We need to start making our own seal rings for CF50 knife-edge vacuum flanges. Labs and coating-machine builders buy the flanges from us and then get the seals elsewhere. They pump down to 1e-11 mbar, with 1 bar outside, and want a helium leak below 1e-9 mbar l/s per joint. Everyday bakes are around 200 °C, the occasional one reaches 400 °C, and some joints get cooled with liquid nitrogen, -196 °C. Inside there's nitrogen, argon or hydrogen, nothing corrosive. A fresh ring each time the joint is opened is fine, but the flanges must survive for reuse. Technicians fit these in gloves, so there must be no wrong way up.

It has to suit ISO 3669 flanges. The recess is 61.8 mm across, +0.2/-0. The knife tips run on a 55.9 ±0.1 mm circle, 0.65 mm below the flange face, with a 20° slope on the air side, and the faces must close fully. The flanges are 304L or 316LN, about 160 HV at the knife. Eight M8 bolts pull them together; don't ask for more than 20 kN from each. Keep the 48 mm tube bore clear.

Plan on 20,000 a year at no more than 1.50 dollars each to make, cleaned and bagged. We're a small machine shop. I can't put more than 1,000 dollars into tooling for one size, and one operator minds several machines, so nobody should have to load a ring by hand more than once.

# The design

**What the joint asks of the ring**

The flange fixes most of the problem. When the faces meet, the two knife tips are 2 × 0.65 = 1.3 mm apart, and whatever lies between them must have yielded enough to seal.

Air pressure is a small load. Over a 61.6 mm disc, 1 bar gives 0.1 N/mm² × 2,980 mm² = 298 N, and it pushes the flanges together. The bolts may supply 8 × 20 = 160 kN. The load case that matters is therefore closing: deep enough a bite for a tight seal, within the bolts' limit, without blunting steel of 160 HV. The seal must then stay loaded from -196 to 400 °C.

**A seal that survives the bake**

A rubber ring would close with little force and could be reused, but common fluorocarbon rubber is limited to about 200 °C. It also lets air permeate and gives off gas, which rules it out at 1e-11 mbar.

Among soft metals, aluminium is cheap. It grows about 6 µm per metre and kelvin more than the flange, so a 380 K rise moves it 55.9 × 0.000006 × 380 = 0.13 mm on the knife circle, and it has little strength left at 400 °C. Copper grows about 17 µm per metre and kelvin, close to austenitic steel, so heating and cooling hardly shift the seal.

The grade is oxygen-free copper, C10100. Ordinary copper contains oxide, which hot hydrogen turns to steam inside the metal, and that cracks it. The ring stays bare: with no corrosive gas, plating would add cost and another surface to keep clean.

**How thick, and how deep the bite**

At 2.0 mm thick, each tip bites (2.0 - 1.3) / 2 = 0.35 mm. With ±0.1 mm on thickness, the bite stays between 0.30 and 0.40 mm at the nominal knife depth.

A 1.5 mm ring would be bitten by only 0.10 mm, and the same tolerance would take half of that away. A 2.5 mm ring would be bitten by 0.60 mm, and by the sum below it would need about 22 kN a bolt, over the limit. Two millimetres is also the ISO 3669 thickness.

**Closing load and temper**

At 0.35 mm deep, the 20° flank presses on a band 0.35 / tan 20° = 0.96 mm wide. Taking the contact pressure as three times a yield of about 205 MPa gives 615 × 0.96 = 590 N per millimetre of knife edge. Round the 55.9 mm circle that is 104 kN, or 13 kN a bolt.

The copper is quarter-hard, held to 65 to 85 HV. That is about half the hardness of the knife, so the copper gives way and the tip stays sharp. Fully annealed copper would close more easily, but it holds less bolt load and dents more readily in handling. The hardness band moves the load by 10/75, or 13%, either way. The hardest and thickest ring therefore needs about 13 × 1.13 × 1.14 = 17 kN a bolt.

**Centring in two recesses**

The rim is 61.6 mm across, held to ±0.1 mm, which is the standard's band of 61.5 to 61.7 mm. In a recess of 61.8 to 62.0 mm, that leaves 0.1 to 0.5 mm of play on the diameter.

Resting on the lower knife tip, the ring sits 0.65 mm deep in one recess and stands 1.35 mm proud to catch the other flange. Both rim edges have a 0.3 mm radius to lead them in. That still leaves 0.35 mm of straight rim in each recess when both tips first touch.

**Where the bore goes**

The bore may lie anywhere between the 48 mm tube and the knife circle. A small bore wastes copper; a large one leaves the knife biting near an edge. I choose 52 mm, with 0.3 mm bevels at 45° so that no burr faces the vacuum.

The flat faces then run from 52.6 to 61.0 mm in diameter. The tip lands 1.65 mm from the inner edge of the flat and 2.55 mm from the outer edge. With the ring pushed fully to one side and the sizes at their limits, more than 1 mm of flat remains inside the tip. About 1 mm remains outside the deepest flank.

Both faces and all their edges match, so the ring works either way up.

**Getting the copper cost down**

The finished ring weighs 15 g (1,690 mm³ × 8.94 g/cm³), so the cost depends on how much copper is bought to make it.

- Solid 63 mm bar, using 3.8 mm of length per ring, takes 106 g. At 10 dollars a kilogram, that is already 1.06 dollars.
- Blanks from 2.3 mm strip at a 66 mm pitch take 90 g and need a press and die. Punching finished rings from 2 mm strip saves the turning but still takes 78 g and the die. It also leaves straight rolling marks, which cross the knife circle in places.
- Drawn tube, 63 mm outside and 50 mm inside, takes 39 g for the same 3.8 mm.

Tube wins, and on metal cost it stays ahead of bar until it costs 2.7 times as much per kilogram. It leaves 0.7 mm a side to clean up on the rim and 1.0 mm a side in the bore. It is bought at the required temper and is not annealed afterwards.

**Turning without marking the sealing track**

A bar-fed lathe faces the tube, turns the rim and bore, forms both rim radii and one bevel, then parts the ring off into a padded catcher. Rim, bore and first face come from one holding, so they run true to each other. The 3.8 mm is 2.0 mm of ring, a 1.5 mm blade and 0.15 mm to skim from each face.

The operator then loads the ring once into a step collet for the back face and second bevel. The collet is 1.6 mm deep and grips 1.3 mm of straight rim. Its seat touches the finished face only from 59.5 to 61.0 mm in diameter, outside the knife's track.

Both faces are turned to Ra 0.8 µm. The turning lines run round the ring, along the seal, in a fine spiral that opens no short path across it. Rim and bore need only Ra 1.6 µm. Pure copper smears, so the inserts must be sharp and polished.

**From lathe to flange**

Rings are degreased, lightly etched, rinsed in deionised water, dried and bagged singly. They are not tumbled, because knocks would dent the faces. The only bought item in the ring is the certified tube, with hardness checked on each lot.

The technician lays the ring in the lower recess, brings up the second flange, fits lubricated bolts and tightens crosswise in small steps until the faces meet. Then come pump-down, a helium test, the bake and a second helium test.

**Check against the brief**

- Fit to ISO 3669 flanges: met, with 0.1 to 0.5 mm of play and a 0.30 to 0.40 mm bite at nominal knife depth.
- Full closure within 20 kN a bolt: to be tested. The estimate is 13 kN, and 17 kN for the hardest and thickest ring.
- 48 mm bore clear: met. The ring's edge stays over 1.5 mm outside it at worst.
- No wrong way up: met.
- 1e-11 mbar, and a leak below 1e-9 mbar l/s: to be tested.
- -196 to 400 °C: to be tested on a baked and cooled joint.
- Nitrogen, argon and hydrogen: met by bare oxygen-free copper.
- Flanges reusable: to be tested over repeated closings. The copper is at most 85 HV against 160 HV.
- 20,000 a year: to be tested, by cycle time on the first batch.
- 1.50 dollars: not costed. Tube stock, bare copper and a single reloading serve it. A tube quote and the minutes for turning, cleaning and bagging are still needed.
- Tooling under 1,000 dollars: not costed. The route needs a bored step collet and no die. Collet, inserts and catcher have to be priced before release.
- One hand loading: met at the machines, where only the back face needs it. Cleaning isn't settled: its racks must take rings straight from the collet, or each is loaded twice.

Weak spots remain. Above about 250 °C the copper softens, creeps and scales on the air side, so bolts may need retightening after a hot bake. With the faces closed, that bites no deeper: a joint that still leaks needs a fresh ring. If scale sheds in the bake test, rings for such bakes need silver plating, which isn't in the model yet. The two bites displace 0.35 × 0.96 = 0.34 mm² of section, enough to move the 2 mm high rim out by 0.17 mm at most. That roughly closes the mid-tolerance gap of 0.15 mm but not the loosest 0.25 mm; there the seal depends on flank pressure alone. At the tightest, 0.05 mm, the copper meets the wall early and may add to the 17 kN. Closing load and leak must be tested at both extremes. A radial scratch across the knife track can leak, so a scratched ring is scrap. Bare copper would not suit chlorine or ammonia if customers change their gases.

design.py (build123d, millimetres) builds the pieces and their assembly, and ends with product, the parts list, where each made piece names the folder of its shop programs. Its other words: bodies: what moves as one, the first standing still; order: each copy with the way it comes from, and how far; part_of: the larger machine; yearly: how many are made in a year; spec: the ratings, loads, sizes and flows of such a product; tolerances: datums, sizes and fits that matter, by piece.

FILE: design.py
"""Copper gasket for CF50 knife-edge vacuum flanges."""
from build123d import *


OUTSIDE_D = 61.6  # ISO 3669 CF50 gasket, 61.7 +0/-0.2: centres in the flange's recess of 61.8
THICKNESS = 2.0  # ISO 3669, 2 +-0.1: each knife edge bites 0.35 when the flanges meet
KNIFE_D = 55.9  # ISO 3669 CF50: the circle on which the knife edges seal
BORE_D = 52.0  # on the vacuum side; the standard leaves it to the maker
RIM_RADIUS = 0.3  # leads the ring into the recess
BORE_CHAMFER = 0.3  # at 45 degrees: no burr faces the vacuum
MATERIAL = "copper OFHC"  # C10100, bare
TEMPER = "quarter-hard"
HARDNESS_HV = [65, 85]  # half that of the knife edges, yet firm enough to keep the bolts' load
COLDEST_C, HOTTEST_C = -200, 450


def make_gasket():
    with BuildPart() as gasket:
        with BuildSketch(Plane.XZ) as section:
            with Locations((BORE_D / 2, 0)):
                Rectangle((OUTSIDE_D - BORE_D) / 2, THICKNESS, align=Align.MIN)
            # It fits either way up: the underside has the same edges as the top
            fillet(section.vertices().group_by(Axis.X)[-1], RIM_RADIUS)
            chamfer(section.vertices().group_by(Axis.X)[0], BORE_CHAMFER)
        revolve(axis=Axis.Z)
    return gasket.part


if __name__ == "__main__":
    gasket = make_gasket()
    assembly = Compound(children=[
        Location((0, 0, 0)) * gasket,  # Gasket-1
    ])

product = {
    "name": "CF50 copper gasket",
    "yearly": 20000,
    "part_of": "CF50 vacuum flange joint",
    "pieces": {"Gasket": {"folder": "gasket", "material": MATERIAL, "temper": TEMPER, "finish": "copper"}},
    "bodies": {"ring": ["Gasket-1"]},
    "order": [{"put": ["Gasket-1"]}],
    "tolerances": {"Gasket": {
        "general": "ISO 2768-mK",
        "datums": [[KNIFE_D / 2, 0, 0], [OUTSIDE_D / 2, 0, THICKNESS / 2]],
        "features": [
            {"at": [OUTSIDE_D / 2, 0, THICKNESS / 2], "size": [-0.1, 0.1], "ra": 1.6},
            {"at": [BORE_D / 2, 0, THICKNESS / 2], "size": [-0.1, 0.1], "position": 0.1, "ra": 1.6},
            {"at": [KNIFE_D / 2, 0, THICKNESS], "place": 0.05, "ra": 0.8},
            {"at": [KNIFE_D / 2, 0, 0], "place": 0.05, "ra": 0.8},
        ]}},
    "spec": {
        "size": [OUTSIDE_D, OUTSIDE_D, THICKNESS],
        "grams": 15,
        "hardness_hv": HARDNESS_HV,
        "mates": [["Gasket-1", "CF50 gasket"]],
        "vacuum": ["Gasket-1"],
        "wetted": ["Gasket-1"],
        "mbar": 1e-12,
        "bar": 1,
        "bake_c": HOTTEST_C,
        "range_c": [COLDEST_C, HOTTEST_C],
        "celsius": [COLDEST_C, HOTTEST_C],
    },
}
